**Kick-off memo: battery car kit with a turning radar dish**

A science-toy brand that sells online to parents and schools wants a wooden car kit for children of eight and up. The finished car runs straight ahead while its radar dish turns, and it carries a dummy gun. Returns in this line come mostly from broken pieces and from cars that don't run, so the kit must arrive whole and work at the first try.

- Volume: 50,000 kits a year.
- Shipping: unbuilt, in a carton of 160 x 120 x 40 mm inside. Cells are the buyer's own.
- Built size: at most 125 mm long, 115 mm wide and 115 mm high, with every moving piece at its furthest. At most 150 g with cells.
- Supply: two AA cells (IEC R6, up to 14.5 x 50.5 mm each), 3 V, about 1 W at rated load, with a switch whose working the child can see.
- Speed: 0.2 to 0.5 m/s on a hard, level floor. The dish turns at 40 to 100 rpm.
- By hand, the dish tilts at least 45 degrees either side of upright, and the gun at least 20 degrees up and down. Both stay where they are put.
- Abuse: children will hold a wheel or the dish while the motor runs, and nothing may break. They will grip the chassis by its sides with up to 20 N.
- Building: no glue, and no tool but a small cross-head screwdriver.
- Teaching: every stage of the drive can be seen.
- Standards: EN 71-1 and EN IEC 62115. Indoor use.

The maker is a wooden-toy shop with small moulding machines. It has no press tools for sheet parts, and its packing line can pre-fit at most five pieces per kit.

The designer's answer:

### What the brief asks of the drive

A 30 mm wheel at 0.2 to 0.5 m/s turns at 127 to 318 rpm. A size 130 motor on 3 V draws 0.34 A, or 1 W, and gives 0.64 mN m at 8,900 rpm, so the reduction must lie between 28 and 70. I take 48. At rated load the wheels turn at 8,900 / 48 = 185 rpm, or 0.29 m/s. Even at the motor's free speed of 12,000 rpm they reach only 250 rpm, or 0.39 m/s.

The harder load is a child's hand. Stalled, the motor gives 2.5 mN m, which the reduction turns into enough to strip small plastic teeth. So both outputs need a place that slips first.

### One worm instead of two spur stages

Two equal spur stages would need about 7:1 each. With ten-tooth pinions of module 0.5, that means two wheels some 35 mm across. One worm stage needs a single 48-tooth wheel of 24.5 mm, and it turns the drive from the motor's lengthwise axis to a cross shaft.

The price is friction. The worm's lead is 1.57 mm on a 5 mm pitch diameter, a slope of 0.1. With friction near 0.2 about 31 percent gets through: 0.64 x 48 x 0.313 = 9.6 mN m on the cross shaft. A level floor asks about 2 mN m, by estimate. The slope is below the friction, so the car also stands still when switched off.

### From cross shaft to floor and dish

The axles lie about 52 mm from the cross shaft. Two equal gears over that distance would be 52 mm across and dip below the floor. A rubber band round three 18 mm pulleys drives both axles at 1:1 and slips when a wheel is held, at about 6 mN m by estimate. The band is 190 mm round when slack and 233 mm in place, so 22 percent stretch replaces a tensioner.

For the dish, a ten-tooth pinion drives a 30-tooth crown gear, giving 62 rpm at rated load and 83 at most. A bevel pair would need both shafts held closely endways. The crown lets its long pinion float, here 0.3 mm each way between the right wall's ear and the mast.

The two axes cross, so the shaft must end before the mast. That puts the mast 19.5 mm right of centre, and the turning dish reaches about 11 mm outside the right wheels. I accept that within the width limit.

The tee fitting on the mast is the second slipping place. It grips over 2 mm only and gives way at about 25 to 30 N mm, against 112 N mm from a stalled motor (2.5 x 48 x 0.31 x 3). With wheels and dish both held, the cross shaft carries about 6 + 30 / 3 = 16 N mm.

### A chassis that needs no glue

All fifteen wooden pieces are 3 mm plywood. Two rails, two cross plates and the deck form the frame. Two walls, two plates and a shelf box in the motor, which lies between deck and shelf with 0.25 mm above and below.

Screws at every joint would mean 22 more of them for a child to drive. Instead, 21 tabs are slit so that their fingers spring, and they press into slots 0.08 mm smaller. The last, which runs on as the gun's lug, stays whole for strength. The shelf grips only its thickness, and the gun above keeps the shelf down.

Laser cutting suits this. It needs no tool, its 0.15 mm kerf makes a slit in one pass, and the slots can follow each batch's measured thickness. A cutting die would fix the slot width for good, and this shop has no press tools.

The 20 N grip lands on the cross plates and, midway, on the mast's bearer. If one cross plate takes it all at its bottom edge, 11.25 mm off the middle of its 7.5 x 3 mm beam, it sees 225 N mm / 28 mm³ = 8 MPa in bending and 0.9 MPa in compression. Its leg is weaker: the tab's lower slit leaves it 4 mm wide, and 20 N x 6.2 mm / 8 mm³ = 15.5 MPa.

### Plain shafts and crush ribs

Axles, cross shaft and mast are plain 2 mm C45 wire, nickelled and chamfered, in 2.2 mm holes in the wood. Every plastic piece slides on in a 2.05 mm bore and grips only by three crush ribs at 1.9 mm, which take up moulding scatter.

A millimetre of rib holds about 25 N mm in acetal or nylon and 15 in polypropylene, by estimate. The worm wheel's 2.4 mm gives 60 N mm. Half of that, after creep, still exceeds 16.

The worm and pinion are nylon running on acetal wheels, since unlike plastics wear each other less. Wheels, pulleys, collars and tee are polypropylene. At 50,000 kits all are injection moulded.

The wheels bottom on the axle's ends, so their bosses place the pulley and collars without measuring.

### Mast, dish and gun

The mast's foot stands on a plywood bearer hung between the rails. This sets the crown's mesh with 0.25 mm of root clearance. A collar on the foot, shut in by the deck, lets the mast lift only 0.25 mm.

The dish is a ring on two crossed ribs, open and light. One screw clamps it to the tee over a bowed washer of 20 N. The pivot holds about 17 N mm, against 0.3 N mm from a 2 g dish. The gun is held the same way.

Tilted too low, the turning dish would strike the worm wheel. A dog on the tee therefore stops it 40 degrees above level on either side, which leaves 2.3 mm.

### Supply and leads

A bought AA holder with a knife switch shows the circuit being closed. It is ordered with short-circuit protection and sits on foam tape behind the drive. Its two 0.2 mm² leads pass between mast and wall, under the shelf's arm, and twist onto the motor's top terminals without solder. Red goes to the right terminal; swapped leads drive the car backwards.

### Order of building

The packing line presses on three pieces in jigs: worm, worm wheel and crown gear. The child then:

1. joins rails, cross plates and bearer, and shuts them with the deck;
2. closes the walls round motor and gear shaft, and adds the shelf and gun;
3. fits pinion, pulleys, axles, collars, wheels and band;
4. sticks the holder down and twists the leads on;
5. pushes the tee onto the mast and the mast down through its collar, fits the cells and screws the dish on.

A worn band is replaced by stretching a new one over the left wheels. The cells lift out without a tool.

### Check against the brief

- **Carton:** met. The wood lies in two layers, 6 mm, and the thickest piece is the 24.5 mm worm wheel: 31 mm of 40.
- **Arriving whole, working at the first try:** not shown. Packed cartons must be drop-tested, and children must build from the sheet.
- **Built size:** met. Of 125 x 115 x 115 mm it takes 112 x 89 x 102 mm. The tilting gun makes it 113 long and the turning dish about 100 wide.
- **Mass:** met by estimate, 120 g of 150 with cells.
- **Supply:** met in power, 3 V x 0.34 A = 1 W, and by the open knife switch. The holder is drawn round 14.3 x 50.3 mm cells; its supplier must confirm 14.5 x 50.5.
- **Speed and dish:** met by calculation, 0.29 to 0.39 m/s (0.2 to 0.5 asked) and 62 to 83 rpm (40 to 100).
- **Straight run:** not shown. The band can draw the axles' left ends together by the 0.2 mm play in their holes, a curve of some 10 m radius. The drift must be measured; closer holes would lessen it.
- **Hand movements:** met. The dish goes 50 degrees either side of upright (45 asked), the gun 24 up and 34 down (20 asked), and 17 N mm keeps each in place.
- **Held wheel or dish:** to be tested, since both slip values are estimates.
- **20 N grip:** not shown in the cross plates' slit legs, at 15.5 MPa, nor in the rails, which bend flatwise between cross plate and bearer at about 20 MPa. Both must be tested in the kit's plywood, and the legs widened or the rails made deeper if they crack.
- **Glue and tools:** met. There are two screws, and the holder's foam tape is self-adhesive.
- **Visible drive:** met. The worm shows behind the shelf, the rest is open.
- **Pre-fitted pieces:** met, three of five.
- **Standards:** to be tested.

Weak spots, all still open:

- The gun's lug is 12 mm wide and whole, and bears nearly 8 N sideways at the muzzle, by estimate. An 8 mm lug necked to 4 mm by slits would bear only about 2 N. A child's hand can still snap the wider one, so this need is missed. Before release a stronger mount for the gun, which the model doesn't have, must be worked out and tested for such a push.
- The child pushes on wheels, pulleys and pinion, so their ribs are only 1.2 mm long. With 5 mm in a wheel (x 15 N) or 3 mm in the pinion (x 25 N), each would take about 75 N, which needs a table top and perhaps an adult. At a shaft's end the chamfer leaves 0.9 mm of the 1.2 gripping, so the pinion takes 23 N. A left wheel, which drives a pulley and a collar before it, takes 14 + 18 + 15 = 47 N. After creep a wheel or the cross shaft's pulley still holds 7 N mm against the band's 6, and the pinion 11 against the dish's 30 / 3 = 10, which leaves little to spare. Nothing stops the cross shaft's pulley, and pushed on 0.5 mm too little it holds only half as much, so the building sheet must print a gauge for its 9 mm gap to the left wall. Before release children of eight must try these pushes, and the ribs must be tested for slip and for how easily a wheel pulls off.
- The band pulls the cross shaft slightly askew in its holes, so the crown may ride on the pinion instead of the mast standing on its bearer. The shaft can rise about 0.15 mm there, which leaves under 0.1 mm of root clearance for scatter. If the crown rides in trial cars, the shaft needs closer holes.

design.py (build123d, millimetres) builds the pieces and their assembly, and ends with product, the parts list, where each made piece names the folder of its shop programs. Its other words: bodies: what moves as one, the first standing still; joins: how the copies of a body hold; joints: a tree, each at 0 in the pose drawn; holds_by: the pair that keeps a setting, or hand, or load; stops: copies that meet at the end of a range; couples: gears, screws, belts and cables; rolls: how it runs on the floor; cables: drawn only; order: each copy with the way it comes from, and how far; show: about six seconds of the product at work; along: threaded on before the wire is fixed; bends: pressed aside as the other moves; in_place: wound, tied or threaded where it sits; yearly: how many are made in a year; spec: the ratings, loads, sizes and flows of such a product; aside: pushed off its place meanwhile; drives: what moves each axis. Part 1 of 2:

FILE: design.py
import math

from build123d import *

# +x points to the rear, -y is the belt side.

# Plywood and its joints
PLY = 3  # a pale plywood such as basswood; set to each batch's measured thickness, which all slots follow
KERF = 0.15  # a slit is one pass of the beam
GRIP = 0.08  # slots are this much smaller than their tabs
TAB = 8
PLATE_TAB = 7
TIP_TAB = 4
TAB_LEAD = 0.3  # chamfer on a tab's corners
SLIT_ROOT = 1.5  # slits reach this far into the plate, so that a tab's fingers spring
TAB_SLITS = {TAB: (-1.8, 1.8), PLATE_TAB: (-1.3, 1.3), TIP_TAB: (0,)}
CORNER = 2.5

# Shafts: plain drawn wire
SHAFT_D = 2
BEARING_D = 2.2  # running hole in the wood
# The plastic parts slide on in their bores, and grip only with flat crush ribs, 0.1 tight, that take up the moulding's scatter.
# A mm of grip takes about 25 N to push on and holds 25 N mm in acetal and PA6, 15 in PP; a gear's hub bears about 30 MPa when new.
BORE_D, BORE_DRAFT = 2.05, 0.6
CRUSH_RIBS, CRUSH_RIB_W, CRUSH_BORE_D = 3, 0.35, 1.9
GEAR_GRIP, HAND_GRIP, TEE_GRIP = 3, 1.2, 2  # ribbed length: worm; wheel, pulley and pinion, which a child pushes on; tee
COLLAR_GRIP = 1  # short, because the mast's bearer takes the push that drives the mast through its collar
LEAD_IN = 0.3
AXLE_L = 84
CROSS_SHAFT_L, MAST_L = 50, 46
END_PLAY, MAST_PLAY = 0.3, 0.25  # each way on the level shafts, upward on the mast
COLLAR_D, COLLAR_L, COLLAR_EDGE = 3.6, 3, 0.15

# Mouldings
DRAFT, ROOT_R = 1, 0.4
LEAN = math.tan(math.radians(DRAFT))

# Wheels
WHEEL_D, WHEEL_W = 30, 10
TREAD_BLOCKS = 72
TREAD_GROOVE, TREAD_DEPTH = 0.4, 0.2
TREAD_PARTING = 4.5
TREAD_ROWS = {-1: (1.5, 3), 1: (1.5, 1.6)}  # widths of the rows, from the parting inward and outward
SHOULDER_ROUND, SHOULDER_SLANT = 1.5, 25
SIDEWALL_Z = 9.4
TYRE_BORE_R = 13.4
RING_R, RING_BORE_R = 11.7, 10.8
BEAD_W, BEAD_H = 0.5, 0.3  # step between the side wall and the ring
FACE_DEPTH, WEB_T, WEB_R = 2.7, 1.3, 7
LOOPS = 5
LOOP = [(3.3, 1.3), (11, 4.4)]  # half outline: radius, half width
LOOP_WINDOW = [(4.4, 0.7), (10.2, 3)]
NUB_D = 1.2
WHEEL_HUB_D, WHEEL_CAP_D, WHEEL_CAP_H = 5, 3.2, 0.6  # hub
WHEEL_DOME_D, WHEEL_DOME_H = 2, 0.3
WHEEL_BORE_TOP = 7.5

# Chassis
DECK_L, DECK_W = 98, 60
RAIL_L, RAIL_H, BEAM_H, RAIL_LEG = 97, 15, 7.5, 18.5
RAIL_GAP = 48
RAIL_TAB_X = 32.5
CROSS_PLATE_X, CROSS_LEG = 44, 5.5
AXLE_X, AXLE_DROP = 38.5, 10
AXLE_Z = WHEEL_D / 2
DECK_Z = AXLE_Z + AXLE_DROP  # underside
DECK_TOP = DECK_Z + PLY
RAIL_FACE = RAIL_GAP / 2 + PLY
BEARER_NOSE, BEARER_PLAY, STEP_W = 1.8, 0.1, 4.8  # the mast's bearer hangs in the rails by its noses, and its step clears the gate on the collar's side

# Gears, module 0.5, 20 degrees
MODULE, PRESSURE, TOOTH_ROOT_R = 0.5, 20, 0.15
GEAR_TEETH, GEAR_SHIFT, GEAR_W = 48, -0.5, 1.5
GEAR_HUB_D, GEAR_HUB_L = 4.5, 1.5
GEAR_HOLES, GEAR_HOLE_D, GEAR_HOLE_R = 4, 2, 6
WORM_D, WORM_L, WORM_BACKLASH = 6, 12, 0.25
WORM_LEAD = math.pi * MODULE  # one start; right-handed, so that the car runs ahead with the red lead on the motor's right terminal
MESH_ROOM = 0.1  # added to the worm's centres for the scatter of the cut holes
PINION_TEETH, PINION_L, PINION_Y = 10, 10, 7
PINION_HUB_D = 3.6
PINION_TIP_D, PINION_FLOOR = 1.2, 1.4  # tip of its closed end, and its thickness
CROWN_TEETH, CROWN_D, CROWN_RIM, CROWN_BACKLASH = 30, 16, 1.1, 0.2
CROWN_TIP, CROWN_ROOT = 0.4, 0.75  # below and above the pitch plane
CROWN_TOP, CROWN_DISC = 3, 1.5  # the disc's thickness
CROWN_HUB_D, CROWN_HUB = 4.5, (0.9, 4)
WORM_CENTRES = MODULE * (GEAR_TEETH / 2 + GEAR_SHIFT) + WORM_D / 2 - MODULE + MESH_ROOM

# Motor box; heights from the top of the deck
BOX_Y, BOX_GAP, BOX_H = -8, 20.6, 15.6
BOX_FRONT = -43.5
MOTOR_H = BOX_H / 2
CROSS_X, CROSS_H = -0.5, MOTOR_H + WORM_CENTRES
EAR_R, EAR_FILLET = 4.5, 2
WALL_TAB_X = (-35, -6)
FRONT_PLATE_X, REAR_PLATE_X = -39.5, -11.2
GUN_X, GUN_H = -17.5, 22.8
LUG_W = 12  # whole, as slits would neck it; the shelf's slot grips only its thickness
GEAR_NOTCH_W, GEAR_NOTCH_DEPTH = 7, 2  # depth in the rear plate
BOSS_PLAY = 0.2
CROSS_Z, MOTOR_Z = DECK_TOP + CROSS_H, DECK_TOP + MOTOR_H
WALL_Y = (BOX_GAP + PLY) / 2  # middle of a wall from the middle of the box

# Shelf and mast
SHELF_FRONT, SHELF_REAR, SHELF_LEFT, SHELF_NOTCH_X = -27, -8.5, -25, -13.2
MAST_Y, ARM_R = 19.5, 3.8
ARM_OUTER = [(SHELF_FRONT, 8), (-10.5, MAST_Y + ARM_R)]
ARM_INNER = [(-6.5, MAST_Y - ARM_R), (-12.5, 8.5), (SHELF_REAR, 6)]
PIVOT_Z = 70
TEE_D, TEE_L, STEM_D, STEM_L = 5.2, 5.6, 5, 7.4
# A dog on the tee's face runs in a sector of the main rib's eye, under the screw's flange, and keeps the turning dish above the worm wheel.
DOG_R, DOG_H, DOG_ANGLE, DOG_PLAY = 2.05, 2.4, 140, 0.1
LOWEST_TILT = 40  # above level, either side of upright

# Dish; lengths along its axis from the pivot
RING_OUT_R, RING_IN_R, RING_AT = 22, 17, 19.8
PAD_FROM, PAD_TO, PAD_W, PAD_CORNER = 14.6, 22.5, 6.5, 0.8
TIP_R = 19
RIB_CENTRE, RIB_SEAT = 25.5, 21.5
TAIL_R = 3.7
SPIKE_TIP, SPIKE_W, SPIKE_TIP_W, SPIKE_POINT = 26.5, 3.8, 1.2, 3
HALVING_AT = RIB_CENTRE - (RING_OUT_R + RING_IN_R) / 2

# Gun, from its pivot
BREECH_L, BREECH_BOTTOM, BREECH_TOP = 29.5, 4, 14.2
BARREL_AT, BARREL_W, MUZZLE_X, MUZZLE_W, MUZZLE_TAPER = 9.8, 5.2, -41, 2, 2.5
SCORE_DEPTH = 0.3
GUN_LINES = [[(-38.5, BARREL_AT), (-19.5, BARREL_AT)], [(-10.3, 11), (-8.2, 12.2), (8.2, 12.2), (10.3, 11)],
             *[[(-half, y), (half, y)] for half, y in ((5.5, 10.3), (4.5, 8.3), (3.5, 6.3))]]

# Belt drive
PULLEY_D, PULLEY_W, PULLEY_ROOT_D = 18, 4.5, 14.4
GROOVE_ROOT_W, GROOVE_MOUTH_W = 1, 2.8  # the band wedges between the flanks, clear of the root
RECESS_D, PULLEY_WEB, PULLEY_HUB_D = 13, 1.4, 4
BAND, BAND_SEAT_D = 1.4, 15  # square section; where its inner face rides
BELT_Y = -(RAIL_FACE + END_PLAY + COLLAR_L + PULLEY_W / 2)

# Pivot screws: blunt self-tapping washer-head screws, PWB 2
SCREW_D, SCREW_PITCH, SCREW_LEAD_IN = 2, 0.6, 0.4
GUN_SCREW_L, DISH_SCREW_L = 7, 8  # 1.5 diameters in the gun, 2.25 in the tee
FLANGE_D, FLANGE_T, HEAD_D, HEAD_H = 5.2, 0.4, 4, 1.4
# A bowed washer under each head presses with 20 N: the pivot holds about 17 N mm, and the head drags with a third of what turns the screw in its own thread.
WASHER_BORE, WASHER_D, WASHER_T, WASHER_H = 2.2, 5, 0.2, 0.5  # as squeezed
CLEARANCE_D, WOOD_PILOT_D, TEE_PILOT_D = 2.3, 1.5, 1.6

# Motor, frame size 130; depths from the can's face
CAN_D, CAN_FLATS, CAN_L, CAN_WALL = 20.1, 15.1, 20, 0.5
MOTOR_L, MOTOR_SHAFT_OUT, MOTOR_OVERALL = 25, 10, 38
NOSE_D, NOSE_L = 6.15, 1.7
BOSS_D, BOSS_L, BOSS_FLAT = 10, 2.3, 3.55
BLOCK_W, BLOCK_H = 8.5, 1.4
HOOD_L, HOOD_NOTCH, COVER_L, COVER_H = 2.4, (2.5, 0.6), 3.4, 1.1  # the terminal block: the cap's hood, and the brush cover that keys into it
TERMINAL_X, TERMINAL_AT, TERMINAL_W, TERMINAL_T, TERMINAL_H, TERMINAL_EYE = 5.5, 22.5, 2, 0.2, 2.8, 1.1
ROTOR_D, STACK, MAGNET, COMMUTATOR_D = 12.6, (6, 14), (3, 16), 3.6
MOTOR_X = FRONT_PLATE_X + PLY / 2 + MOTOR_L
WORM_X = -9  # its front end

# Holder with knife switch for two AA cells (IEC R6); its beds are drawn at the size of the cells that are fitted
HOLDER_X, HOLDER_Y = 30, -1
HOLDER_W, HOLDER_L, HOLDER_H, HOLDER_CORNER = 33, 58, 14, 4
END_WALL, SIDE_H = 1.7, 6.3
CELL_D, CELL_L, CELL_PITCH, CELL_H = 14.3, 50.3, 15.6, 7.8
NUB_CELL_D, NUB_CELL_L = 5.1, 1.2
CLIP_Y, CLIP_L, CLIP_H, CLIP_T = 13.5, 13.5, 12.4, 1.2
EYELET_D, EYELET_BORE, EYELET_HEAD_T, PLUS_HEAD_D, SPRING_HEAD_D = 3, 2.2, 0.5, 4.6, 6.4
PETALS, PETAL_D, PETAL_R = 6, 2, 2.1
SINK_D, SINK_DEPTH, WALL_BLEND = 8, 0.7, 0.4
WALL_SLOT_W, WALL_SLOT_H = 1, 9
LEAD_NOTCH_X, LEAD_NOTCH_W, LEAD_NOTCH_H = 1.6, 2.4, 3.2
STRIP_T = 0.4  # blade and lead tags
TAG_L, TAG_W, TAG_ANGLE = 9, 1.4, 43
BLADE_W, BLADE_L, BLADE_RIB = 6, 32, (10, 26, 2.4, 0.25)  # rib: from, to, width, height
# Shut, the blade is sprung 0.2 against the underside of the rear eyelet's head, which it presses with 2 N.
BLADE_SET_AT, BLADE_SET, BLADE_SHUT = 4, 1, 17  # bend toward the cells, its angle, and the blade's angle when shut
JAW_RAMP = (0.9, 0.35)  # lead-in under that head: width, height
SPRING_WIRE, SPRING_TURNS, SPRING_BASE_D, SPRING_TIP_D = 0.5, 3, 5.8, 4
SPRING_EYE_T, SPRING_LIP_D = 0.35, 4.2
TAPE = (20, 40, 3)
INSIDE_Y = HOLDER_L / 2 - END_WALL
CONTACT_Y = INSIDE_Y - STRIP_T - EYELET_HEAD_T
SPRING_FITTED = 2 * CONTACT_Y - CELL_L
HOLDER_Z = DECK_TOP + TAPE[2]

# The pinion locates the cross shaft: its closed tip takes the worm's drag at the mast, and its hub stops a push from the right at the ear.
PINION_HUB_L = PINION_Y - (BOX_Y + BOX_GAP / 2 + PLY + END_PLAY)
PINION_TIP = MAST_Y - SHAFT_D / 2 - END_PLAY - PINION_Y
PINION_BORE_TOP = PINION_TIP - PINION_FLOOR
CROSS_SHAFT_Y = PINION_Y + PINION_BORE_TOP - CROSS_SHAFT_L  # its left end
GEAR_Y = BOX_Y - GEAR_W / 2

# The wheels bottom on their axle, and their bosses are the stops that place its pulley and collars.
WHEEL_BOSS = (AXLE_L - PULLEY_W) / 2 - (RAIL_FACE + END_PLAY + COLLAR_L + WHEEL_BORE_TOP)
AXLE_Y = -(AXLE_L + PULLEY_W) / 2  # its left end

# The mast stands on the bearer's step, which sets the crown's depth in the pinion; the collar on its foot stops under the deck.
STEP_DEPTH = COLLAR_L + MAST_PLAY
MAST_BOTTOM = DECK_Z - STEP_DEPTH
STEM_BORE_TOP = MAST_BOTTOM + MAST_L - PIVOT_Z
CROWN_Z = CROSS_Z + MODULE * PINION_TEETH / 2

DISH_YAW, DISH_TILT, BLADE_ANGLE = -60, 43, 27
GEAR_TURN, FRONT_WHEEL_TURN, REAR_WHEEL_TURN = 30, 54, 36


def rounded(corners):
    """A polygon; a third number rounds that corner."""
    with BuildSketch() as outline:
        Polygon(*[c[:2] for c in corners], align=None)
        for x, y, *radius in corners:
            if radius:
                fillet(outline.vertices().sort_by_distance((x, y, 0))[0], radius[0])
    return outline.sketch


def mirrored(half):
    """The corners of a left-right symmetric outline from those of its right half."""
    return [*half, *[(-x, *rest) for x, *rest in reversed(half)]]


def tabs(places):
    """Tabs from (x, y, turn, length): each stands on its point, and points up before it is turned."""
    with BuildSketch() as sketch:
        for x, y, turn, length in places:
            half = length / 2
            with Locations(Location((x, y), turn)):
                Polygon(*mirrored([(half, 0), (half, PLY - TAB_LEAD), (half - TAB_LEAD, PLY)]), align=None)
    return sketch.sketch


def tab_slits(places):
    """The slits of those tabs, each from its root outward."""
    return [[tuple((Location((x, y), turn) * Pos(at, reach)).position)[:2] for reach in (-SLIT_ROOT, PLY)]
            for x, y, turn, length in places for at in TAB_SLITS[length]]


def slots(places):
    """Slots for tabs from (x, y, turn, length)."""
    with BuildSketch() as sketch:
        for x, y, turn, length in places:
            with Locations(Location((x, y), turn)):
                Rectangle(length - GRIP, PLY - GRIP)
    return sketch.sketch


def kerfs(slits):
    """What the beam takes out along the slits."""
    with BuildSketch() as sketch:
        for slit in slits:
            for (x0, y0), (x1, y1) in zip(slit, slit[1:]):
                with Locations(Location(((x0 + x1) / 2, (y0 + y1) / 2), math.degrees(math.atan2(y1 - y0, x1 - x0)))):
                    Rectangle(math.dist((x0, y0), (x1, y1)) + KERF, KERF)
    return sketch.sketch


def polar(radius, angle):
    return radius * math.cos(math.radians(angle)), radius * math.sin(math.radians(angle))


def gear_outline(teeth, shift=0):
    """Involute teeth; the first one points along x."""
    pressure, pitch = math.radians(PRESSURE), MODULE * teeth / 2
    base, tip, root = pitch * math.cos(pressure), pitch + MODULE * (1 + shift), pitch - MODULE * (1.25 - shift)
    start = max(base, root)

    def half(radius):
        roll = math.acos(min(base / radius, 1))
        return math.degrees((math.pi / 2 + 2 * shift * math.tan(pressure)) / teeth + math.tan(pressure) - pressure - math.tan(roll) + roll)

    with BuildSketch() as outline:
        with BuildLine():
            for k in range(teeth):
                middle, step = 360 * k / teeth, 360 / teeth
                for side in (-1, 1):
                    ThreePointArc(*[polar(r, middle + side * half(r)) for r in (start, (start + tip) / 2, tip)])
                    if root < start:
                        Line(*[polar(r, middle + side * half(start)) for r in (root, start)])
                CenterArc((0, 0), tip, middle - half(tip), 2 * half(tip))
                CenterArc((0, 0), root, middle + half(start), step - 2 * half(start))
        make_face()
        fillet(outline.vertices().filter_by(lambda v: math.hypot(v.X, v.Y) < root + 0.01), TOOTH_ROOT_R)
    return outline.sketch


def sector(radius, middle, angle):
    with BuildSketch() as sketch:
        with BuildLine():
            arc = CenterArc((0, 0), radius, middle - angle / 2, angle)
            Polyline(arc @ 1, (0, 0), arc @ 0)
        make_face()
    return sketch.sketch


def bore(bottom, top, blind=False, grip=None):
    """The room for a 2 mm shaft, with lead-ins at its open ends. grip: the ribs' from and to, if they don't run all along."""
    r = BORE_D / 2
    far = [(r, top)] if blind else [(r, top - LEAD_IN), (r + LEAD_IN, top)]
    start, end = grip or (bottom + LEAD_IN, far[0][1])
    mouth = [(r + (start - bottom - LEAD_IN) * math.tan(math.radians(BORE_DRAFT)), bottom + LEAD_IN)] if grip else []
    with BuildPart() as room:
        with BuildSketch(Plane.XZ):
            Polygon((0, bottom), (r + LEAD_IN, bottom), *mouth, (r, start), *far, (0, top), align=None)
        revolve(axis=Axis.Z)
        with BuildSketch(Plane.XY.offset(start)):
            with PolarLocations(r, CRUSH_RIBS, 90):
                Rectangle(r, CRUSH_RIB_W)
            Circle(CRUSH_BORE_D / 2, mode=Mode.SUBTRACT)
        extrude(amount=end - start, mode=Mode.SUBTRACT)
    return room.part


# Plywood plates

RAIL_TABS = [(side * RAIL_TAB_X, 0, 0, TAB) for side in (-1, 1)]
CROSS_PLATE_TABS = [(side * RAIL_GAP / 2, -RAIL_H / 2, -90 * side, PLATE_TAB) for side in (-1, 1)]
WALL_TABS = [(x, 0, 180, TAB) for x in WALL_TAB_X]
SHELF_TAB = [(GUN_X, BOX_H, 0, TAB)]
MOTOR_PLATE_TABS = [(side * BOX_GAP / 2, BOX_H / 2, -90 * side, PLATE_TAB) for side in (-1, 1)]
RIB_TABS = [(side * TIP_R, RING_AT, 0, TIP_TAB) for side in (-1, 1)]
SLITS = {
    "rail": tab_slits(RAIL_TABS),
    "cross plate": tab_slits(CROSS_PLATE_TABS),
    "left wall": tab_slits(WALL_TABS),
    "right wall": tab_slits(WALL_TABS + SHELF_TAB),
    "motor plate": tab_slits(MOTOR_PLATE_TABS),
    "rib": tab_slits(RIB_TABS),
}


def make_deck():
    with BuildPart() as deck:
        with BuildSketch():
            RectangleRounded(DECK_L, DECK_W, CORNER)
            add(slots([(x, side * (RAIL_GAP + PLY) / 2, 0, TAB) for x, *_ in RAIL_TABS for side in (-1, 1)]), mode=Mode.SUBTRACT)
            add(slots([(x, BOX_Y + side * WALL_Y, 0, TAB) for x in WALL_TAB_X for side in (-1, 1)]), mode=Mode.SUBTRACT)
            with Locations((CROSS_X, MAST_Y)):
                Circle(BEARING_D / 2, mode=Mode.SUBTRACT)
        extrude(amount=PLY)
    return deck.part


def make_side_rail(slits=SLITS["rail"]):
    end, leg = RAIL_L / 2, RAIL_L / 2 - RAIL_LEG
    with BuildPart() as rail:
        with BuildSketch():
            add(rounded(mirrored([(leg, -BEAM_H, CORNER), (leg, -RAIL_H, CORNER), (end, -RAIL_H, CORNER), (end, 0)])))
            add(tabs(RAIL_TABS))
            add(slots([(side * CROSS_PLATE_X, -RAIL_H / 2, 90, PLATE_TAB) for side in (-1, 1)]), mode=Mode.SUBTRACT)
            with Locations((CROSS_X, 0)):  # for the bearer's nose, under the deck's edge
                Rectangle(PLY + BEARER_PLAY, 2 * BEARER_NOSE, mode=Mode.SUBTRACT)
            with Locations((-AXLE_X, -AXLE_DROP), (AXLE_X, -AXLE_DROP)):
                Circle(BEARING_D / 2, mode=Mode.SUBTRACT)
            if slits:
                add(kerfs(slits), mode=Mode.SUBTRACT)
        extrude(amount=PLY)
    return rail.part


def make_cross_plate(slits=SLITS["cross plate"]):
    end, leg = RAIL_GAP / 2, RAIL_GAP / 2 - CROSS_LEG
    with BuildPart() as plate:
        with BuildSketch():
            add(rounded(mirrored([(leg, -BEAM_H, CORNER), (leg, -RAIL_H, CORNER), (end, -RAIL_H), (end, 0)])))
            add(tabs(CROSS_PLATE_TABS))
            if slits:
                add(kerfs(slits), mode=Mode.SUBTRACT)
        extrude(amount=PLY)
    return plate.part


def make_mast_bearer():
    """The deck shuts its noses in the rails' notches, and the mast's collar in its step."""
    end = RAIL_GAP / 2
    with BuildPart() as bearer:
        with BuildSketch():
            add(rounded(mirrored([(end, -BEAM_H, 1), (end, -BEARER_NOSE), (RAIL_FACE, -BEARER_NOSE), (RAIL_FACE, 0)])))
            with Locations((MAST_Y, 0)):
                Rectangle(STEP_W, 2 * STEP_DEPTH, mode=Mode.SUBTRACT)
        extrude(amount=PLY)
    return bearer.part


def wall_outline():
    """What both walls share: the ear for the cross shaft, the motor plates' slots and the tabs for the deck."""
    front, rear = CROSS_X - EAR_R, CROSS_X + EAR_R
    with BuildSketch() as wall:
        add(rounded([(BOX_FRONT, 0), (rear, 0), (rear, CROSS_H), (front, CROSS_H), (front, BOX_H, EAR_FILLET), (BOX_FRONT, BOX_H, CORNER)]))
        add(tabs(WALL_TABS))
        with Locations((CROSS_X, CROSS_H)):
            Circle(EAR_R)
            Circle(BEARING_D / 2, mode=Mode.SUBTRACT)
        add(slots([(x, BOX_H / 2, 90, PLATE_TAB) for x in (FRONT_PLATE_X, REAR_PLATE_X)]), mode=Mode.SUBTRACT)
    return wall.sketch


def make_left_wall(slits=SLITS["left wall"]):
    with BuildPart() as wall:
        with BuildSketch():
            add(wall_outline())
            with Locations((GUN_X, GUN_H)):  # the shelf's tab runs on as the gun's lug
                Rectangle(LUG_W, GUN_H - BOX_H, align=(Align.CENTER, Align.MAX))
                Circle(LUG_W / 2)
                Circle(CLEARANCE_D / 2, mode=Mode.SUBTRACT)
            if slits:
                add(kerfs(slits), mode=Mode.SUBTRACT)
        extrude(amount=PLY)
    return wall.part


def make_right_wall(slits=SLITS["right wall"]):
    with BuildPart() as wall:
        with BuildSketch():
            add(wall_outline())
            add(tabs(SHELF_TAB))
            if slits:
                add(kerfs(slits), mode=Mode.SUBTRACT)
        extrude(amount=PLY)
    return wall.part


def make_motor_front_plate(slits=SLITS["motor plate"]):
    with BuildPart() as plate:
        with BuildSketch():
            Rectangle(BOX_GAP, BOX_H, align=(Align.CENTER, Align.MIN))
            add(tabs(MOTOR_PLATE_TABS))
            with Locations((0, MOTOR_H)):  # the 130 motor's flatted rear boss keeps the can from turning
                Circle((BOSS_D + BOSS_PLAY) / 2, mode=Mode.SUBTRACT)
            Rectangle(BOX_GAP, MOTOR_H - BOSS_FLAT - BOSS_PLAY / 2, align=(Align.CENTER, Align.MIN))
            if slits:
                add(kerfs(slits), mode=Mode.SUBTRACT)
        extrude(amount=PLY)
    return plate.part


def make_motor_rear_plate(slits=SLITS["motor plate"]):
    with BuildPart() as plate:
        with BuildSketch():
            Rectangle(BOX_GAP, BOX_H, align=(Align.CENTER, Align.MIN))
            add(tabs(MOTOR_PLATE_TABS))
            with Locations((0, MOTOR_H)):  # centres the 130 motor's nose
                Circle((NOSE_D + BOSS_PLAY) / 2, mode=Mode.SUBTRACT)
            with Locations((0, BOX_H)):  # room for the worm wheel
                RectangleRounded(GEAR_NOTCH_W, 2 * GEAR_NOTCH_DEPTH, 1, mode=Mode.SUBTRACT)
            if slits:
                add(kerfs(slits), mode=Mode.SUBTRACT)
        extrude(amount=PLY)
    return plate.part


def make_shelf():
    left, right = BOX_Y - GEAR_NOTCH_W / 2, BOX_Y + GEAR_NOTCH_W / 2
    with BuildPart() as shelf:
        with BuildSketch():
            add(rounded([(SHELF_FRONT, SHELF_LEFT, CORNER), (SHELF_REAR, SHELF_LEFT, 1.5),
                         (SHELF_REAR, left), (SHELF_NOTCH_X, left, 1), (SHELF_NOTCH_X, right, 1), (SHELF_REAR, right),
                         *[(*corner, 1.5) for corner in reversed(ARM_INNER)], (CROSS_X, MAST_Y - ARM_R), (CROSS_X, MAST_Y + ARM_R),
                         *[(*corner, CORNER) for corner in reversed(ARM_OUTER)]]))
            with Locations((CROSS_X, MAST_Y)):
                Circle(ARM_R)
                Circle(BEARING_D / 2, mode=Mode.SUBTRACT)
            add(slots([(GUN_X, BOX_Y - WALL_Y, 0, LUG_W + 2 * GRIP), (GUN_X, BOX_Y + WALL_Y, 0, TAB)]), mode=Mode.SUBTRACT)  # the lug's is free lengthwise
        extrude(amount=PLY)
    return shelf.part


def gun_outline():
    end, low, high, taper = BREECH_L / 2, BARREL_AT - BARREL_W / 2, BARREL_AT + BARREL_W / 2, MUZZLE_X + MUZZLE_TAPER
    with BuildSketch() as outline:
        add(rounded([(TAB / 2, 0), (TAB / 2, BREECH_BOTTOM), (end, BREECH_BOTTOM, 2), (end, BREECH_TOP, 2), (-end, BREECH_TOP, 1.5),
                     (-end, high), (taper, high), (MUZZLE_X, BARREL_AT + MUZZLE_W / 2), (MUZZLE_X, BARREL_AT - MUZZLE_W / 2), (taper, low),
                     (-end, low), (-end, BREECH_BOTTOM, 1.5), (-TAB / 2, BREECH_BOTTOM), (-TAB / 2, 0)]))
        Circle(TAB / 2)
    return outline.sketch


def make_gun():
    with BuildPart() as gun:
        extrude(gun_outline(), PLY)
        Hole(WOOD_PILOT_D / 2)
        with BuildSketch(Plane.XY.offset(PLY)):
            add(kerfs(GUN_LINES))
        extrude(amount=-SCORE_DEPTH, mode=Mode.SUBTRACT)
    return gun.part


def rib_outline():
    """The bow that both ribs share, with a seat and a tab for the ring at each tip."""
    with BuildSketch() as rib:
        with Locations((0, RIB_CENTRE)):
            Circle(RING_OUT_R)
        with Locations((0, RING_AT)):
            RectangleRounded(2 * RIB_SEAT, 2 * PLY, PAD_CORNER)
            Rectangle(2 * RING_OUT_R + 2, 2 * RING_OUT_R, align=(Align.CENTER, Align.MIN), mode=Mode.SUBTRACT)
        with Locations((0, RIB_CENTRE)):
            Circle(RING_IN_R, mode=Mode.SUBTRACT)
        add(tabs(RIB_TABS))
    return rib.sketch


def make_main_rib(slits=SLITS["rib"]):
    with BuildPart() as rib:
        with BuildSketch():
            add(rib_outline())
            Rectangle(2 * TAIL_R, HALVING_AT, align=(Align.CENTER, Align.MIN))
            Circle(TAIL_R)
            Circle(CLEARANCE_D / 2, mode=Mode.SUBTRACT)
            add(sector(DOG_R + DOG_PLAY, -90, DOG_ANGLE + 180 - 2 * LOWEST_TILT), mode=Mode.SUBTRACT)  # the dog's way
            with Locations((0, HALVING_AT)):  # halving joint
                Rectangle(PLY - GRIP, HALVING_AT, align=(Align.CENTER, Align.MIN), mode=Mode.SUBTRACT)
            if slits:
                add(kerfs(slits), mode=Mode.SUBTRACT)
        extrude(amount=PLY)
    return rib.part


def make_cross_rib(slits=SLITS["rib"]):
    with BuildPart() as rib:
        with BuildSketch():
            add(rib_outline())
            Polygon(*mirrored([(SPIKE_W / 2, HALVING_AT), (SPIKE_W / 2, SPIKE_TIP - SPIKE_POINT), (SPIKE_TIP_W / 2, SPIKE_TIP)]), align=None)
            Rectangle(PLY - GRIP, HALVING_AT, align=(Align.CENTER, Align.MIN), mode=Mode.SUBTRACT)  # halving joint
            if slits:
                add(kerfs(slits), mode=Mode.SUBTRACT)
        extrude(amount=PLY)
    return rib.part


def make_dish_ring():
    with BuildPart() as ring:
        with BuildSketch():
            Circle(RING_OUT_R)
            Circle(RING_IN_R, mode=Mode.SUBTRACT)
            with PolarLocations((PAD_FROM + PAD_TO) / 2, 4):
                RectangleRounded(PAD_TO - PAD_FROM, PAD_W, PAD_CORNER)
            with PolarLocations(TIP_R, 4):
                Rectangle(TIP_TAB - GRIP, PLY - GRIP, mode=Mode.SUBTRACT)
        extrude(amount=PLY)
    return ring.part


# Shafts

def shaft(length):
    with BuildPart() as rod:
        with BuildSketch():
            Circle(SHAFT_D / 2)
        extrude(amount=length)
        chamfer(rod.edges().filter_by(GeomType.CIRCLE), LEAD_IN)
    return rod.part


def make_axle():
    return shaft(AXLE_L)


def make_cross_shaft():
    return shaft(CROSS_SHAFT_L)


def make_mast():
    return shaft(MAST_L)


# Moulded pieces

def make_collar():
    with BuildPart() as collar:
        with BuildSketch():
            Circle(COLLAR_D / 2)
        extrude(amount=COLLAR_L)
        chamfer(collar.edges().filter_by(GeomType.CIRCLE), COLLAR_EDGE)
        add(bore(0, COLLAR_L, grip=((COLLAR_L - COLLAR_GRIP) / 2, (COLLAR_L + COLLAR_GRIP) / 2)), mode=Mode.SUBTRACT)
    return collar.part


def make_worm():
    tip, depth, slope = WORM_D / 2, 2.25 * MODULE, math.tan(math.radians(PRESSURE))
    pitch, half = tip - MODULE, (WORM_LEAD / 2 + WORM_BACKLASH) / 2
    first = (CROSS_X - WORM_X) % WORM_LEAD - 2 * WORM_LEAD
    with BuildPart() as groove:
        with BuildSketch(Plane.XZ) as section:
            Polygon(*[(r, side * (half + (r - pitch) * slope)) for r, side in ((tip - depth, -1), (tip + 0.1, -1), (tip + 0.1, 1), (tip - depth, 1))], align=None)
            fillet(section.vertices().group_by(Axis.X)[0], TOOTH_ROOT_R)
        sweep(path=Helix(WORM_LEAD, WORM_LEAD, pitch, mode=Mode.PRIVATE), is_frenet=True)
    with BuildPart() as worm:
        with BuildSketch():
            Circle(tip)
        extrude(amount=WORM_L)
        for turn in range(math.ceil((WORM_L - first) / WORM_LEAD) + 1):
            with Locations((0, 0, first + turn * WORM_LEAD)):
                add(groove.part, mode=Mode.SUBTRACT)
        add(bore(0, WORM_L, grip=(WORM_L / 2 - GEAR_GRIP, WORM_L / 2)), mode=Mode.SUBTRACT)
    return worm.part


def make_worm_wheel():
    hub, top = GEAR_HUB_D / 2, GEAR_W + GEAR_HUB_L
    with BuildPart() as wheel:
        with BuildSketch():
            add(gear_outline(GEAR_TEETH, GEAR_SHIFT))
            with PolarLocations(GEAR_HOLE_R, GEAR_HOLES):
                Circle(GEAR_HOLE_D / 2, mode=Mode.SUBTRACT)
        extrude(amount=GEAR_W)
        with BuildSketch(Plane.XZ):  # hub
            add(rounded([(0, 0), (hub + 1, 0), (hub + 1, GEAR_W), (hub + LEAN * GEAR_HUB_L, GEAR_W, ROOT_R), (hub, top), (0, top)]))
        revolve(axis=Axis.Z)
        add(bore(0, top), mode=Mode.SUBTRACT)
    return wheel.part


def make_pinion():
    with BuildPart() as pinion:
        with BuildSketch():
            add(gear_outline(PINION_TEETH))
        extrude(amount=PINION_L)
        with BuildSketch(Plane.XZ):  # thrust hub and closed tip
            add(rounded([(0, -PINION_HUB_L), (PINION_HUB_D / 2, -PINION_HUB_L), (PINION_HUB_D / 2, PINION_L), (PINION_TIP_D / 2, PINION_TIP, ROOT_R), (0, PINION_TIP)]))
        revolve(axis=Axis.Z)
        add(bore(-PINION_HUB_L, PINION_BORE_TOP, blind=True, grip=(PINION_BORE_TOP - HAND_GRIP, PINION_BORE_TOP)), mode=Mode.SUBTRACT)
    return pinion.part


def make_crown_gear():
    """z = 0 is the pitch plane; the teeth point down."""
    outer, inner, under = CROWN_D / 2, CROWN_D / 2 - CROWN_RIM, CROWN_TOP - CROWN_DISC
    half, slope = (math.pi * MODULE / 2 + CROWN_BACKLASH) / 2, math.tan(math.radians(PRESSURE))
    with BuildPart() as gap:
        with BuildSketch(Plane.YZ.offset(inner - 0.5)):
            add(rounded(mirrored([(half + CROWN_TIP * slope, -CROWN_TIP), (half - CROWN_ROOT * slope, CROWN_ROOT, TOOTH_ROOT_R)])))
        extrude(amount=CROWN_RIM + 1)
    with BuildPart() as crown:
        with BuildSketch(Plane.XZ):
            add(rounded([(0, CROWN_HUB[0]), (CROWN_HUB_D / 2, CROWN_HUB[0]), (CROWN_HUB_D / 2, under, ROOT_R), (inner - LEAN * under, under, ROOT_R), (inner, -CROWN_TIP), (outer, -CROWN_TIP),
                         (outer - LEAN * CROWN_TOP, CROWN_TOP, 0.4), (CROWN_HUB_D / 2, CROWN_TOP, ROOT_R), (CROWN_HUB_D / 2, CROWN_HUB[1]), (0, CROWN_HUB[1])]))
        revolve(axis=Axis.Z)
        with PolarLocations(0, CROWN_TEETH):
            add(gap.part, mode=Mode.SUBTRACT)
        add(bore(*CROWN_HUB), mode=Mode.SUBTRACT)
    return crown.part


def make_pulley():
    face, web, lean = PULLEY_W / 2, PULLEY_WEB / 2, LEAN * (PULLEY_W - PULLEY_WEB)
    half = [(0, face), (PULLEY_HUB_D / 2, face), (PULLEY_HUB_D / 2 + lean, web, ROOT_R), (RECESS_D / 2 - lean, web, ROOT_R), (RECESS_D / 2, face),
            (PULLEY_D / 2, face, 0.3), (PULLEY_D / 2, GROOVE_MOUTH_W / 2), (PULLEY_ROOT_D / 2, GROOVE_ROOT_W / 2, ROOT_R)]
    with BuildPart() as pulley:
        with BuildSketch(Plane.XZ):
            add(rounded([*[(r, -z, *radius) for r, z, *radius in half], *reversed(half)]))
        revolve(axis=Axis.Z)
        add(bore(-face, face, grip=(-HAND_GRIP / 2, HAND_GRIP / 2)), mode=Mode.SUBTRACT)
    return pulley.part


def make_tee_fitting():
    """The dish's pivot runs along y through the origin; the mast enters from below. Its short ribs slip at about 25 N mm, under a third of what a crown tooth bears or the stalled motor gives."""
    with BuildPart() as tee:
        with BuildSketch(Plane.XZ):
            Circle(TEE_D / 2)
        extrude(amount=TEE_L / 2, both=True)
        with BuildSketch():
            Circle(STEM_D / 2)
        extrude(amount=-STEM_L)
        with BuildSketch(Plane.XZ):
            Circle(TEE_PILOT_D / 2)
        extrude(amount=TEE_L / 2, both=True, mode=Mode.SUBTRACT)
        chamfer(tee.edges().filter_by(GeomType.CIRCLE).filter_by(lambda e: e.radius < SHAFT_D / 2), LEAD_IN)
        with BuildSketch(Plane.XZ.offset(-TEE_L / 2)):  # dog
            add(sector(DOG_R, -90, DOG_ANGLE))
            Circle(CLEARANCE_D / 2, mode=Mode.SUBTRACT)
        extrude(amount=-DOG_H)
        chamfer(tee.faces().sort_by(Axis.Y)[-1].edges(), LEAD_IN)
        add(bore(-STEM_L, STEM_BORE_TOP, blind=True, grip=(STEM_BORE_TOP - TEE_GRIP, STEM_BORE_TOP)), mode=Mode.SUBTRACT)
    return tee.part


def tread_rows(side):
    """From the parting toward that side: (z0, r0, z1, r1). Each row starts on the floor of the grooves before it, so that the tread draws straight out of its mould."""
    rows, z, r = [], TREAD_PARTING, WHEEL_D / 2
    for width in TREAD_ROWS[side]:
        rows.append((z, r, z + side * width, r - LEAN * width))
        z, r = rows[-1][2], rows[-1][3] - TREAD_DEPTH
    return rows


def tread_groove(z0, r0, z1, r1):
    with BuildPart() as groove:
        for z, r, width in ((z0, r0, TREAD_GROOVE), (z1, r1, TREAD_GROOVE + 2 * LEAN * abs(z1 - z0))):
            with BuildSketch(Plane.XY.offset(z)):
                with Locations((r - TREAD_DEPTH + 0.01, 0)):
                    Rectangle(1, width, align=(Align.MIN, Align.CENTER))
        loft(ruled=True)
    return groove.part


def make_wheel():
    rows = [*reversed(tread_rows(-1)), *tread_rows(1)]
    tread = sorted({(r, z) for z0, r0, z1, r1 in rows for r, z in ((r0, z0), (r1, z1))}, key=lambda p: (p[1], p[0] * (TREAD_PARTING - p[1])))
    shoulder, tread_end = tread[-1][0] - TREAD_DEPTH, tread[-1][1]
    back, lean, web = WHEEL_W - FACE_DEPTH, LEAN * (SIDEWALL_Z - tread_end), WHEEL_W - FACE_DEPTH + WEB_T
    bead, cap = RING_R + BEAD_W, web + WHEEL_CAP_H
    with BuildPart() as notch:
        with BuildSketch(Plane.XZ):
            add(rounded([(shoulder - TREAD_DEPTH, tread_end), (WHEEL_D / 2, tread_end), (WHEEL_D / 2, WHEEL_W), (shoulder - SHOULDER_ROUND - TREAD_DEPTH, WHEEL_W),
                         (shoulder - SHOULDER_ROUND - TREAD_DEPTH, SIDEWALL_Z - TREAD_DEPTH), (shoulder - TREAD_DEPTH - lean, SIDEWALL_Z - TREAD_DEPTH, SHOULDER_ROUND - TREAD_DEPTH)]))
        extrude(amount=TREAD_GROOVE / 2, both=True)
    with BuildSketch() as loop:
        add(rounded([*[(r, -w) for r, w in LOOP], *reversed(LOOP)]))
        fillet(loop.vertices().group_by(Axis.X)[0], 1)
    with BuildSketch() as window:
        add(rounded([*[(r, -w) for r, w in LOOP_WINDOW], (RING_BORE_R - 0.1, 0), *reversed(LOOP_WINDOW)]))
        fillet(window.vertices().group_by(Axis.X)[1], 1.3)
        fillet(window.vertices().group_by(Axis.X)[0], 0.6)
        with Locations((RING_BORE_R - NUB_D / 4, 0)):
            Circle(NUB_D / 2, mode=Mode.SUBTRACT)
    with BuildPart() as wheel:
        with BuildSketch(Plane.XZ):  # tyre, side wall and ring
            add(rounded([(TYRE_BORE_R, 0), *tread, (shoulder, tread_end), (shoulder - lean, SIDEWALL_Z, SHOULDER_ROUND), (bead + LEAN, SIDEWALL_Z),
                         (bead, SIDEWALL_Z + BEAD_H), (RING_R + LEAN, SIDEWALL_Z + BEAD_H), (RING_R, WHEEL_W), (RING_BORE_R, WHEEL_W), (RING_BORE_R, back), (TYRE_BORE_R - LEAN * back, back, 0.8)]))
        revolve(axis=Axis.Z)
        slanted = notch.part.rotate(Axis((shoulder, 0, 0), (0, 0, 1)), SHOULDER_SLANT)
        for k, groove in enumerate([*[tread_groove(*row) for row in rows], slanted]):  # staggered rows of blocks
            with PolarLocations(0, TREAD_BLOCKS, k % 2 * 180 / TREAD_BLOCKS):
                add(groove, mode=Mode.SUBTRACT)
        with BuildSketch(Plane.XY.offset(back)):  # loop spokes
            with PolarLocations(0, LOOPS):
                add(loop.sketch)
                add(window.sketch, mode=Mode.SUBTRACT)
            Circle(RING_R - 0.3, mode=Mode.INTERSECT)
        extrude(amount=FACE_DEPTH)
        with BuildSketch(Plane.XZ):  # hub, web and cap
            add(rounded([(0, -WHEEL_BOSS), (WHEEL_HUB_D / 2 - LEAN * (back + WHEEL_BOSS), -WHEEL_BOSS), (WHEEL_HUB_D / 2, back, ROOT_R), (WEB_R, back), (WEB_R, web), (WHEEL_CAP_D / 2, web),
                         (WHEEL_CAP_D / 2, cap, 0.3), (WHEEL_DOME_D / 2, cap), (WHEEL_DOME_D / 4, cap + WHEEL_DOME_H, 1), (0, cap + WHEEL_DOME_H)]))
        revolve(axis=Axis.Z)
        add(bore(-WHEEL_BOSS, WHEEL_BORE_TOP, blind=True, grip=(WHEEL_BORE_TOP - HAND_GRIP, WHEEL_BORE_TOP)), mode=Mode.SUBTRACT)
    return wheel.part


# Bought parts

def make_band():
    """As stretched round its three pulleys, in the product's x and z."""
    with BuildSketch() as centres:
        Polygon((-AXLE_X, AXLE_Z), (AXLE_X, AXLE_Z), (CROSS_X, CROSS_Z), align=None)
    with BuildPart() as band:
        with BuildSketch():
            offset(centres.sketch, BAND_SEAT_D / 2 + BAND)
            add(offset(centres.sketch, BAND_SEAT_D / 2, mode=Mode.PRIVATE), mode=Mode.SUBTRACT)
        extrude(amount=BAND / 2, both=True)
    return band.part


def pivot_screw(length):
    with BuildPart() as screw:
        with BuildSketch(Plane.XZ):
            add(rounded([(0, -length), (SCREW_D / 2 - LEAD_IN, -length), (SCREW_D / 2, SCREW_LEAD_IN - length), (SCREW_D / 2, 0), (FLANGE_D / 2, 0), (FLANGE_D / 2, FLANGE_T, 0.2),
                         (HEAD_D / 2, FLANGE_T), (HEAD_D / 2, HEAD_H, 0.8), (0, HEAD_H)]))
        revolve(axis=Axis.Z)
        for plane in (Plane.XZ, Plane.YZ):  # cross recess PH0
            with BuildSketch(plane):
                Polygon(*mirrored([(0.4, 0.1), (1.3, HEAD_H)]), align=None)
            extrude(amount=0.3, both=True, mode=Mode.SUBTRACT)
    return screw.part


def make_gun_screw():
    return pivot_screw(GUN_SCREW_L)


def make_dish_screw():
    return pivot_screw(DISH_SCREW_L)


def make_spring_washer():
    edge = WASHER_D / 2
    with BuildPart() as washer:
        with BuildSketch(Plane.XZ):
            with BuildLine():
                for z in (0, WASHER_T):
                    ThreePointArc((-edge, z), (0, z + WASHER_H - WASHER_T), (edge, z))
                for x in (-edge, edge):
                    Line((x, 0), (x, WASHER_T))
            make_face()
        extrude(amount=edge + 1, both=True)
        with BuildSketch():
            Circle(edge)
            Circle(WASHER_BORE / 2, mode=Mode.SUBTRACT)
        extrude(amount=WASHER_H + 1, both=True, mode=Mode.INTERSECT)
    return washer.part


def can_section(inset=0):
    with BuildSketch() as section:
        Circle(CAN_D / 2 - inset)
        Rectangle(CAN_D, CAN_FLATS - 2 * inset, mode=Mode.INTERSECT)
    return section.sketch


def make_motor_can():
    with BuildPart() as can:
        extrude(can_section(), -CAN_L)
        fillet(can.faces().sort_by(Axis.Z)[-1].edges(), 0.6)
        with BuildSketch(Plane.XY.offset(-CAN_WALL)):
            add(can_section(CAN_WALL))
        extrude(amount=-CAN_L, mode=Mode.SUBTRACT)
        with BuildSketch():  # nose with its plain bearing
            Circle(NOSE_D / 2)
        extrude(amount=NOSE_L)
        Hole(SHAFT_D / 2 + 0.02)
    return can.part


CAN_TOP = Plane((0, CAN_FLATS / 2, HOOD_L - MOTOR_L), x_dir=(1, 0, 0), z_dir=(0, 1, 0))  # at the hood's inner edge; y runs toward the hood


def cover_outline():
    with BuildSketch() as outline:
        Rectangle(BLOCK_W, COVER_L, align=(Align.CENTER, Align.MAX))
        Rectangle(*HOOD_NOTCH, align=(Align.CENTER, Align.MIN))
    return outline.sketch


def make_motor_brush_cover():
    with BuildPart() as cover:
        with BuildSketch(CAN_TOP):
            add(cover_outline())
        extrude(amount=COVER_H)
        chamfer(cover.edges().group_by(Axis.Y)[-1].filter_by(Axis.Z).filter_by(lambda e: e.length > HOOD_NOTCH[1] + 1), 0.4)
    return cover.part


def make_motor_end_cap():
    with BuildPart() as cap:
        with BuildSketch(Plane.XY.offset(-CAN_L)):
            add(can_section())
        extrude(amount=CAN_L - MOTOR_L)
        with BuildSketch(Plane.XY.offset(-MOTOR_L)):  # hood
            with Locations((0, CAN_FLATS / 2)):
                RectangleRounded(BLOCK_W, 2 * BLOCK_H, 0.6)
        extrude(amount=HOOD_L)
        fillet(cap.edges().group_by(Axis.Y)[-1].sort_by(Axis.Z)[0], 0.5)
        with BuildSketch(CAN_TOP):
            add(cover_outline())
        extrude(amount=BLOCK_H, mode=Mode.SUBTRACT)
        with BuildSketch(Plane.XY.offset(-CAN_L)):  # brush room
            add(can_section(1.2))
        extrude(amount=CAN_L - MOTOR_L + 1.2, mode=Mode.SUBTRACT)
        with BuildSketch(Plane.XY.offset(-MOTOR_L)):  # flatted boss
            Circle(BOSS_D / 2)
            with Locations((0, -BOSS_FLAT)):
                Rectangle(BOSS_D, BOSS_D, align=(Align.CENTER, Align.MAX), mode=Mode.SUBTRACT)
        extrude(amount=-BOSS_L)
        with BuildSketch(Plane.XY.offset(-MOTOR_L - BOSS_L)):  # groove and bearing recess in its face
            Circle(1.8)
            with Locations((0, 3.2)):
                Rectangle(6, 0.9)
        extrude(amount=0.8, mode=Mode.SUBTRACT)
        Hole(SHAFT_D / 2 + 0.02)
        for side in (-1, 1):
            with Locations(Rot(0, 90 - 90 * side, 0) * Pos(0, 0, -side * TERMINAL_AT)):
                add(make_motor_terminal(pierced=False), mode=Mode.SUBTRACT)
    return cap.part


def make_motor_terminal(pierced=True):
    """One strip: the solder tag outside, the brush on the commutator inside."""
    top, bend, brush = CAN_FLATS / 2 + TERMINAL_H, CAN_FLATS / 2 - 2, COMMUTATOR_D / 2
    strip = [(brush, -1.5), (brush, 2), (TERMINAL_X, bend), (TERMINAL_X, top)]
    with BuildPart() as terminal:
        with BuildSketch():
            Polygon(*[(x + TERMINAL_T, y - 0.1) for x, y in strip], *reversed(strip), align=None)
        extrude(amount=TERMINAL_W / 2, both=True)
        if pierced:
            with Locations(Location((TERMINAL_X, top - TERMINAL_EYE, 0), (0, 90, 0))):
                Cylinder(0.5, 2, mode=Mode.SUBTRACT)
    return terminal.part


def make_motor_magnet():
    with BuildPart() as magnet:
        with BuildSketch(Plane.XY.offset(-MAGNET[0])):
            add(can_section(CAN_WALL))
            Circle(ROTOR_D / 2 + 0.4, mode=Mode.SUBTRACT)
            with Locations((3.5, 0)):
                Rectangle(CAN_D, CAN_D, align=(Align.MIN, Align.CENTER), mode=Mode.INTERSECT)
        extrude(amount=MAGNET[0] - MAGNET[1])
    return magnet.part


def make_motor_armature():
    """Shaft, three-pole stack, thrust washer and commutator."""
    with BuildPart() as armature:
        with Locations((0, 0, MOTOR_SHAFT_OUT - MOTOR_OVERALL)):
            add(shaft(MOTOR_OVERALL))
        with BuildSketch(Plane.XY.offset(-STACK[0])):
            Circle(ROTOR_D / 2)
            Circle(ROTOR_D / 2 - 0.9, mode=Mode.SUBTRACT)
            with PolarLocations(ROTOR_D / 2, 3, 60):
                Rectangle(4, 1.8, mode=Mode.SUBTRACT)
            with PolarLocations(ROTOR_D / 4 - 0.2, 3):
                Rectangle(ROTOR_D / 2 - 0.4, 1.8)
            Circle(COMMUTATOR_D / 2)
        extrude(amount=STACK[0] - STACK[1])
        for start, end in ((CAN_WALL + 0.1, 2), (CAN_L - 2, MOTOR_L - 1.3)):
            with BuildSketch(Plane.XY.offset(-start)):
                Circle(COMMUTATOR_D / 2)
            extrude(amount=start - end)
    return armature.part


def make_motor_coil():
    length = STACK[1] - STACK[0]
    with BuildPart() as coil:
        with BuildSketch(Plane.YZ.offset(COMMUTATOR_D / 2)):
            with Locations((0, -sum(STACK) / 2)):
                RectangleRounded(4.8, length + 4, 2)
                Rectangle(1.8, length, mode=Mode.SUBTRACT)
        extrude(amount=3)
    return coil.part


def make_holder_tray():
    cells, bed = [(side * CELL_PITCH / 2, CELL_H) for side in (-1, 1)], CELL_D / 2
    with BuildPart() as tray:
        with BuildSketch(Plane.XZ):  # floor and sides, with a bed for each cell
            Rectangle(HOLDER_W, SIDE_H, align=(Align.CENTER, Align.MIN))
            with Locations(*cells):
                Circle(bed, mode=Mode.SUBTRACT)
            with Locations((0, LEAD_NOTCH_H)):
                Rectangle(CELL_PITCH, SIDE_H, align=(Align.CENTER, Align.MIN), mode=Mode.SUBTRACT)
        extrude(amount=INSIDE_Y, both=True)
        for side in (-1, 1):
            with BuildSketch(Plane.XZ.offset(side * CLIP_Y)):  # clips that curl over the cells
                with Locations((0, CELL_H)):
                    SlotOverall(CELL_PITCH + CELL_D + 2 * CLIP_T, CELL_D + 2 * CLIP_T)
                    SlotOverall(CELL_PITCH + CELL_D, CELL_D, mode=Mode.SUBTRACT)
                with Locations((0, SIDE_H)):
                    Rectangle(HOLDER_W, CLIP_H - SIDE_H, align=(Align.CENTER, Align.MIN), mode=Mode.INTERSECT)
            extrude(amount=CLIP_L / 2, both=True)
            with BuildSketch(Plane.XZ.offset(side * (HOLDER_L - END_WALL) / 2)):  # end wall
                add(rounded(mirrored([(HOLDER_W / 2, 0), (HOLDER_W / 2, HOLDER_H, HOLDER_CORNER)])))
                with Locations(*cells):
                    Circle(EYELET_D / 2, mode=Mode.SUBTRACT)
            extrude(amount=END_WALL / 2, both=True)
            fillet(tray.faces().sort_by(Axis.Y)[0 if side > 0 else -1].outer_wire().edges(), WALL_BLEND)
            with BuildSketch(Plane.XZ.offset(side * HOLDER_L / 2)):
                with Locations(*cells):
                    Circle(SINK_D / 2)
                if side > 0:
                    with Locations((0, HOLDER_H / 2)):
                        SlotOverall(WALL_SLOT_H, WALL_SLOT_W, rotation=90)
            extrude(amount=SINK_DEPTH, both=True, mode=Mode.SUBTRACT)
        with BuildSketch(Plane.XZ.offset(INSIDE_Y)):  # the rear eyelet is clenched on this pad, and the blade shuts on its straight edge
            with Locations(cells[1]):
                Circle(SPRING_HEAD_D / 2)
                Circle(EYELET_D / 2, mode=Mode.SUBTRACT)
            with Locations(Location(cells[0], BLADE_SHUT)):
                Rectangle(2 * BLADE_L, BLADE_W, mode=Mode.SUBTRACT)
        extrude(amount=-STRIP_T)
        with BuildSketch(Plane.XZ.offset(-HOLDER_L / 2)):  # the leads' way out
            with Locations((-LEAD_NOTCH_X, 0), (LEAD_NOTCH_X, 0)):
                Rectangle(LEAD_NOTCH_W, LEAD_NOTCH_H, align=(Align.CENTER, Align.MIN))
        extrude(amount=END_WALL, mode=Mode.SUBTRACT)
        with BuildSketch(Plane.XZ.offset(-INSIDE_Y)):  # room for their tags
            Rectangle(CELL_PITCH - PLUS_HEAD_D, SIDE_H, align=(Align.CENTER, Align.MIN))
        extrude(amount=2, mode=Mode.SUBTRACT)
    return tray.part

def eyelet(head, lip=(), ramp=None):
    """z = 0 is the end wall's inner face; the split end is rolled over outside."""
    outside, face = SINK_DEPTH - END_WALL, STRIP_T + EYELET_HEAD_T
    rim = [(head / 2 - ramp[0], STRIP_T), (head / 2, STRIP_T + ramp[1])] if ramp else [(head / 2, STRIP_T)]
    with BuildPart() as rivet:
        with BuildSketch(Plane.XZ):
            add(rounded([(0, outside), (EYELET_D / 2, outside), (EYELET_D / 2, STRIP_T), *rim, (head / 2, face),
                         *[(r, face + z) for r, z in lip], (0, face + (lip[-1][1] if lip else 0))]))
        revolve(axis=Axis.Z)
        with BuildSketch(Plane.XY.offset(outside)):
            Circle(EYELET_D / 2)
            with PolarLocations(PETAL_R, PETALS):
                Circle(PETAL_D / 2)
        extrude(amount=-EYELET_HEAD_T)
        Hole(EYELET_BORE / 2)
    return rivet.part


def make_plus_eyelet():
    return eyelet(PLUS_HEAD_D)


def make_spring_eyelet():
    """Its inner end is rolled over the spring's end turn."""
    neck, lip = EYELET_D / 2, SPRING_LIP_D / 2
    return eyelet(SPRING_HEAD_D, [(neck, 0), (neck, SPRING_EYE_T), (lip, SPRING_EYE_T), (lip, 2 * SPRING_EYE_T)], JAW_RAMP)


def make_contact_spring():
    """As squeezed by its cell; 8 long when free."""
    rise = SPRING_FITTED - SPRING_WIRE - 0.02
    coil = Helix(rise / SPRING_TURNS, rise, SPRING_BASE_D / 2, center=(0, 0, SPRING_WIRE / 2 + 0.02), cone_angle=-math.degrees(math.atan((SPRING_BASE_D - SPRING_TIP_D) / 2 / rise)))
    with BuildPart() as spring:
        with BuildSketch(Plane(coil @ 0, z_dir=coil % 0)):
            Circle(SPRING_WIRE / 2)
        sweep(path=coil, is_frenet=True)
        with BuildSketch():
            Circle(SPRING_HEAD_D / 2)
            Circle(EYELET_D / 2, mode=Mode.SUBTRACT)
        extrude(amount=SPRING_EYE_T)
    return spring.part


def make_lead_tag():
    with BuildPart() as tag:
        with BuildSketch():
            Circle(PLUS_HEAD_D / 2)
            Rectangle(TAG_L, TAG_W, align=(Align.MIN, Align.CENTER))
            Circle(EYELET_D / 2, mode=Mode.SUBTRACT)
        extrude(amount=STRIP_T)
    return tag.part


def make_switch_blade():
    """z = 0 is its face toward the cells."""
    start, end, width, height = BLADE_RIB
    arm, rise = Plane((BLADE_SET_AT, 0, 0)).rotated((0, BLADE_SET, 0)), (BLADE_L - BLADE_SET_AT) * math.tan(math.radians(BLADE_SET))
    side = [(-BLADE_W, 0), (BLADE_SET_AT, 0), (BLADE_L, -rise)]
    with BuildPart() as blade:
        with BuildSketch(Plane.XZ):
            Polygon(*side, *[(x, z + STRIP_T) for x, z in reversed(side)], align=None)
        extrude(amount=BLADE_W, both=True)
        with BuildSketch():
            SlotCenterPoint(((BLADE_L - BLADE_W / 2) / 2, 0), (0, 0), BLADE_W)
            Circle(EYELET_D / 2 + 0.02, mode=Mode.SUBTRACT)
        extrude(amount=BLADE_W, both=True, mode=Mode.INTERSECT)
        with BuildSketch(arm):  # stiffening rib, embossed toward the cells
            with Locations(((start + end) / 2 - BLADE_SET_AT, 0)):
                SlotOverall(end - start, width)
        extrude(amount=height, both=True)
        with BuildSketch(arm.offset(STRIP_T)):
            with Locations(((start + end) / 2 - BLADE_SET_AT, 0)):
                SlotOverall(end - start - STRIP_T, width - STRIP_T)
        extrude(amount=height, both=True, mode=Mode.SUBTRACT)
    return blade.part


def make_cell():
    with BuildPart() as cell:
        with BuildSketch(Plane.XZ):
            add(rounded([(0, 0), (CELL_D / 2, 0, 0.6), (CELL_D / 2, CELL_L - NUB_CELL_L, 0.6), (NUB_CELL_D / 2, CELL_L - NUB_CELL_L), (NUB_CELL_D / 2, CELL_L, 0.3), (0, CELL_L)]))
        revolve(axis=Axis.Z)
    return cell.part


def make_foam_tape():
    with BuildPart() as tape:
        with BuildSketch():
            Rectangle(*TAPE[:2])
        extrude(amount=TAPE[2])
    return tape.part


# Places
TO_LEFT, TO_RIGHT = Rot(90, 0, 0), Rot(-90, 0, 0)  # a piece's z along -y, along +y
ACROSS = Location(Plane.YZ)  # a plate across the car, its z to the rear
MOTOR = Pos(MOTOR_X, BOX_Y, MOTOR_Z) * ACROSS
HOLDER = Pos(HOLDER_X, HOLDER_Y, HOLDER_Z)
TEE = Pos(CROSS_X, MAST_Y, PIVOT_Z) * Rot(0, 0, DISH_YAW)
DISH = TEE * Pos(0, TEE_L / 2, 0) * TO_RIGHT * Rot(0, 0, -90 - DISH_TILT)
GUN = Pos(GUN_X, BOX_Y - BOX_GAP / 2, DECK_TOP + GUN_H)
FRONT, REAR = -CELL_PITCH / 2, CELL_PITCH / 2
BLADE = HOLDER * Pos(FRONT, STRIP_T - INSIDE_Y, CELL_H)
AXLES = ((-AXLE_X, FRONT_WHEEL_TURN), (AXLE_X, REAR_WHEEL_TURN))


def end_wall(x, side):
    """On an eyelet's axis at the inner face of the holder's left (-1) or right (1) wall, z toward the cells."""
    return HOLDER * Pos(x, side * INSIDE_Y, CELL_H) * (TO_LEFT if side > 0 else TO_RIGHT)


if __name__ == "__main__":
    rail, cross_plate, axle, wheel, pulley, collar, washer = make_side_rail(), make_cross_plate(), make_axle(), make_wheel(), make_pulley(), make_collar(), make_spring_washer()
    terminal, magnet, coil = make_motor_terminal(), make_motor_magnet(), make_motor_coil()
    plus_eyelet, spring_eyelet, spring, tag, cell = make_plus_eyelet(), make_spring_eyelet(), make_contact_spring(), make_lead_tag(), make_cell()
    assembly = Compound(children=[
        Pos(0, 0, DECK_Z) * make_deck(),  # Deck-1
        *[Pos(0, y, DECK_Z) * TO_LEFT * rail for y in (-RAIL_GAP / 2, RAIL_FACE)],  # Side rail
        *[Pos(side * CROSS_PLATE_X - PLY / 2, 0, DECK_Z) * ACROSS * cross_plate for side in (-1, 1)],  # Cross plate
        Pos(CROSS_X - PLY / 2, 0, DECK_Z) * ACROSS * make_mast_bearer(),  # Mast bearer-1
        Pos(0, BOX_Y - BOX_GAP / 2, DECK_TOP) * TO_LEFT * make_left_wall(),  # Left wall-1
        Pos(0, BOX_Y + BOX_GAP / 2 + PLY, DECK_TOP) * TO_LEFT * make_right_wall(),  # Right wall-1
        Pos(FRONT_PLATE_X - PLY / 2, BOX_Y, DECK_TOP) * ACROSS * make_motor_front_plate(),  # Motor front plate-1
        Pos(REAR_PLATE_X - PLY / 2, BOX_Y, DECK_TOP) * ACROSS * make_motor_rear_plate(),  # Motor rear plate-1
        Pos(0, 0, DECK_TOP + BOX_H) * make_shelf(),  # Shelf-1
        GUN * Pos(0, PLY, 0) * TO_LEFT * make_gun(),  # Gun-1
        GUN * Pos(0, -PLY, 0) * TO_LEFT * washer,  # Spring washer-1
        GUN * Pos(0, -PLY - WASHER_H, 0) * TO_LEFT * make_gun_screw(),  # Gun screw-1
        MOTOR * make_motor_can(),  # Motor can-1
        MOTOR * make_motor_end_cap(),  # Motor end cap-1
        MOTOR * make_motor_brush_cover(),  # Motor brush cover-1
        *[MOTOR * Pos(0, 0, -TERMINAL_AT) * Rot(0, turn, 0) * terminal for turn in (0, 180)],  # Motor terminal
        *[MOTOR * Rot(0, 0, turn) * magnet for turn in (0, 180)],  # Motor magnet
        MOTOR * make_motor_armature(),  # Motor armature-1
        *[MOTOR * Rot(0, 0, turn) * coil for turn in (0, 120, 240)],  # Motor coil
        Pos(WORM_X, BOX_Y, MOTOR_Z) * ACROSS * Rot(0, 0, 90) * make_worm(),  # Worm-1
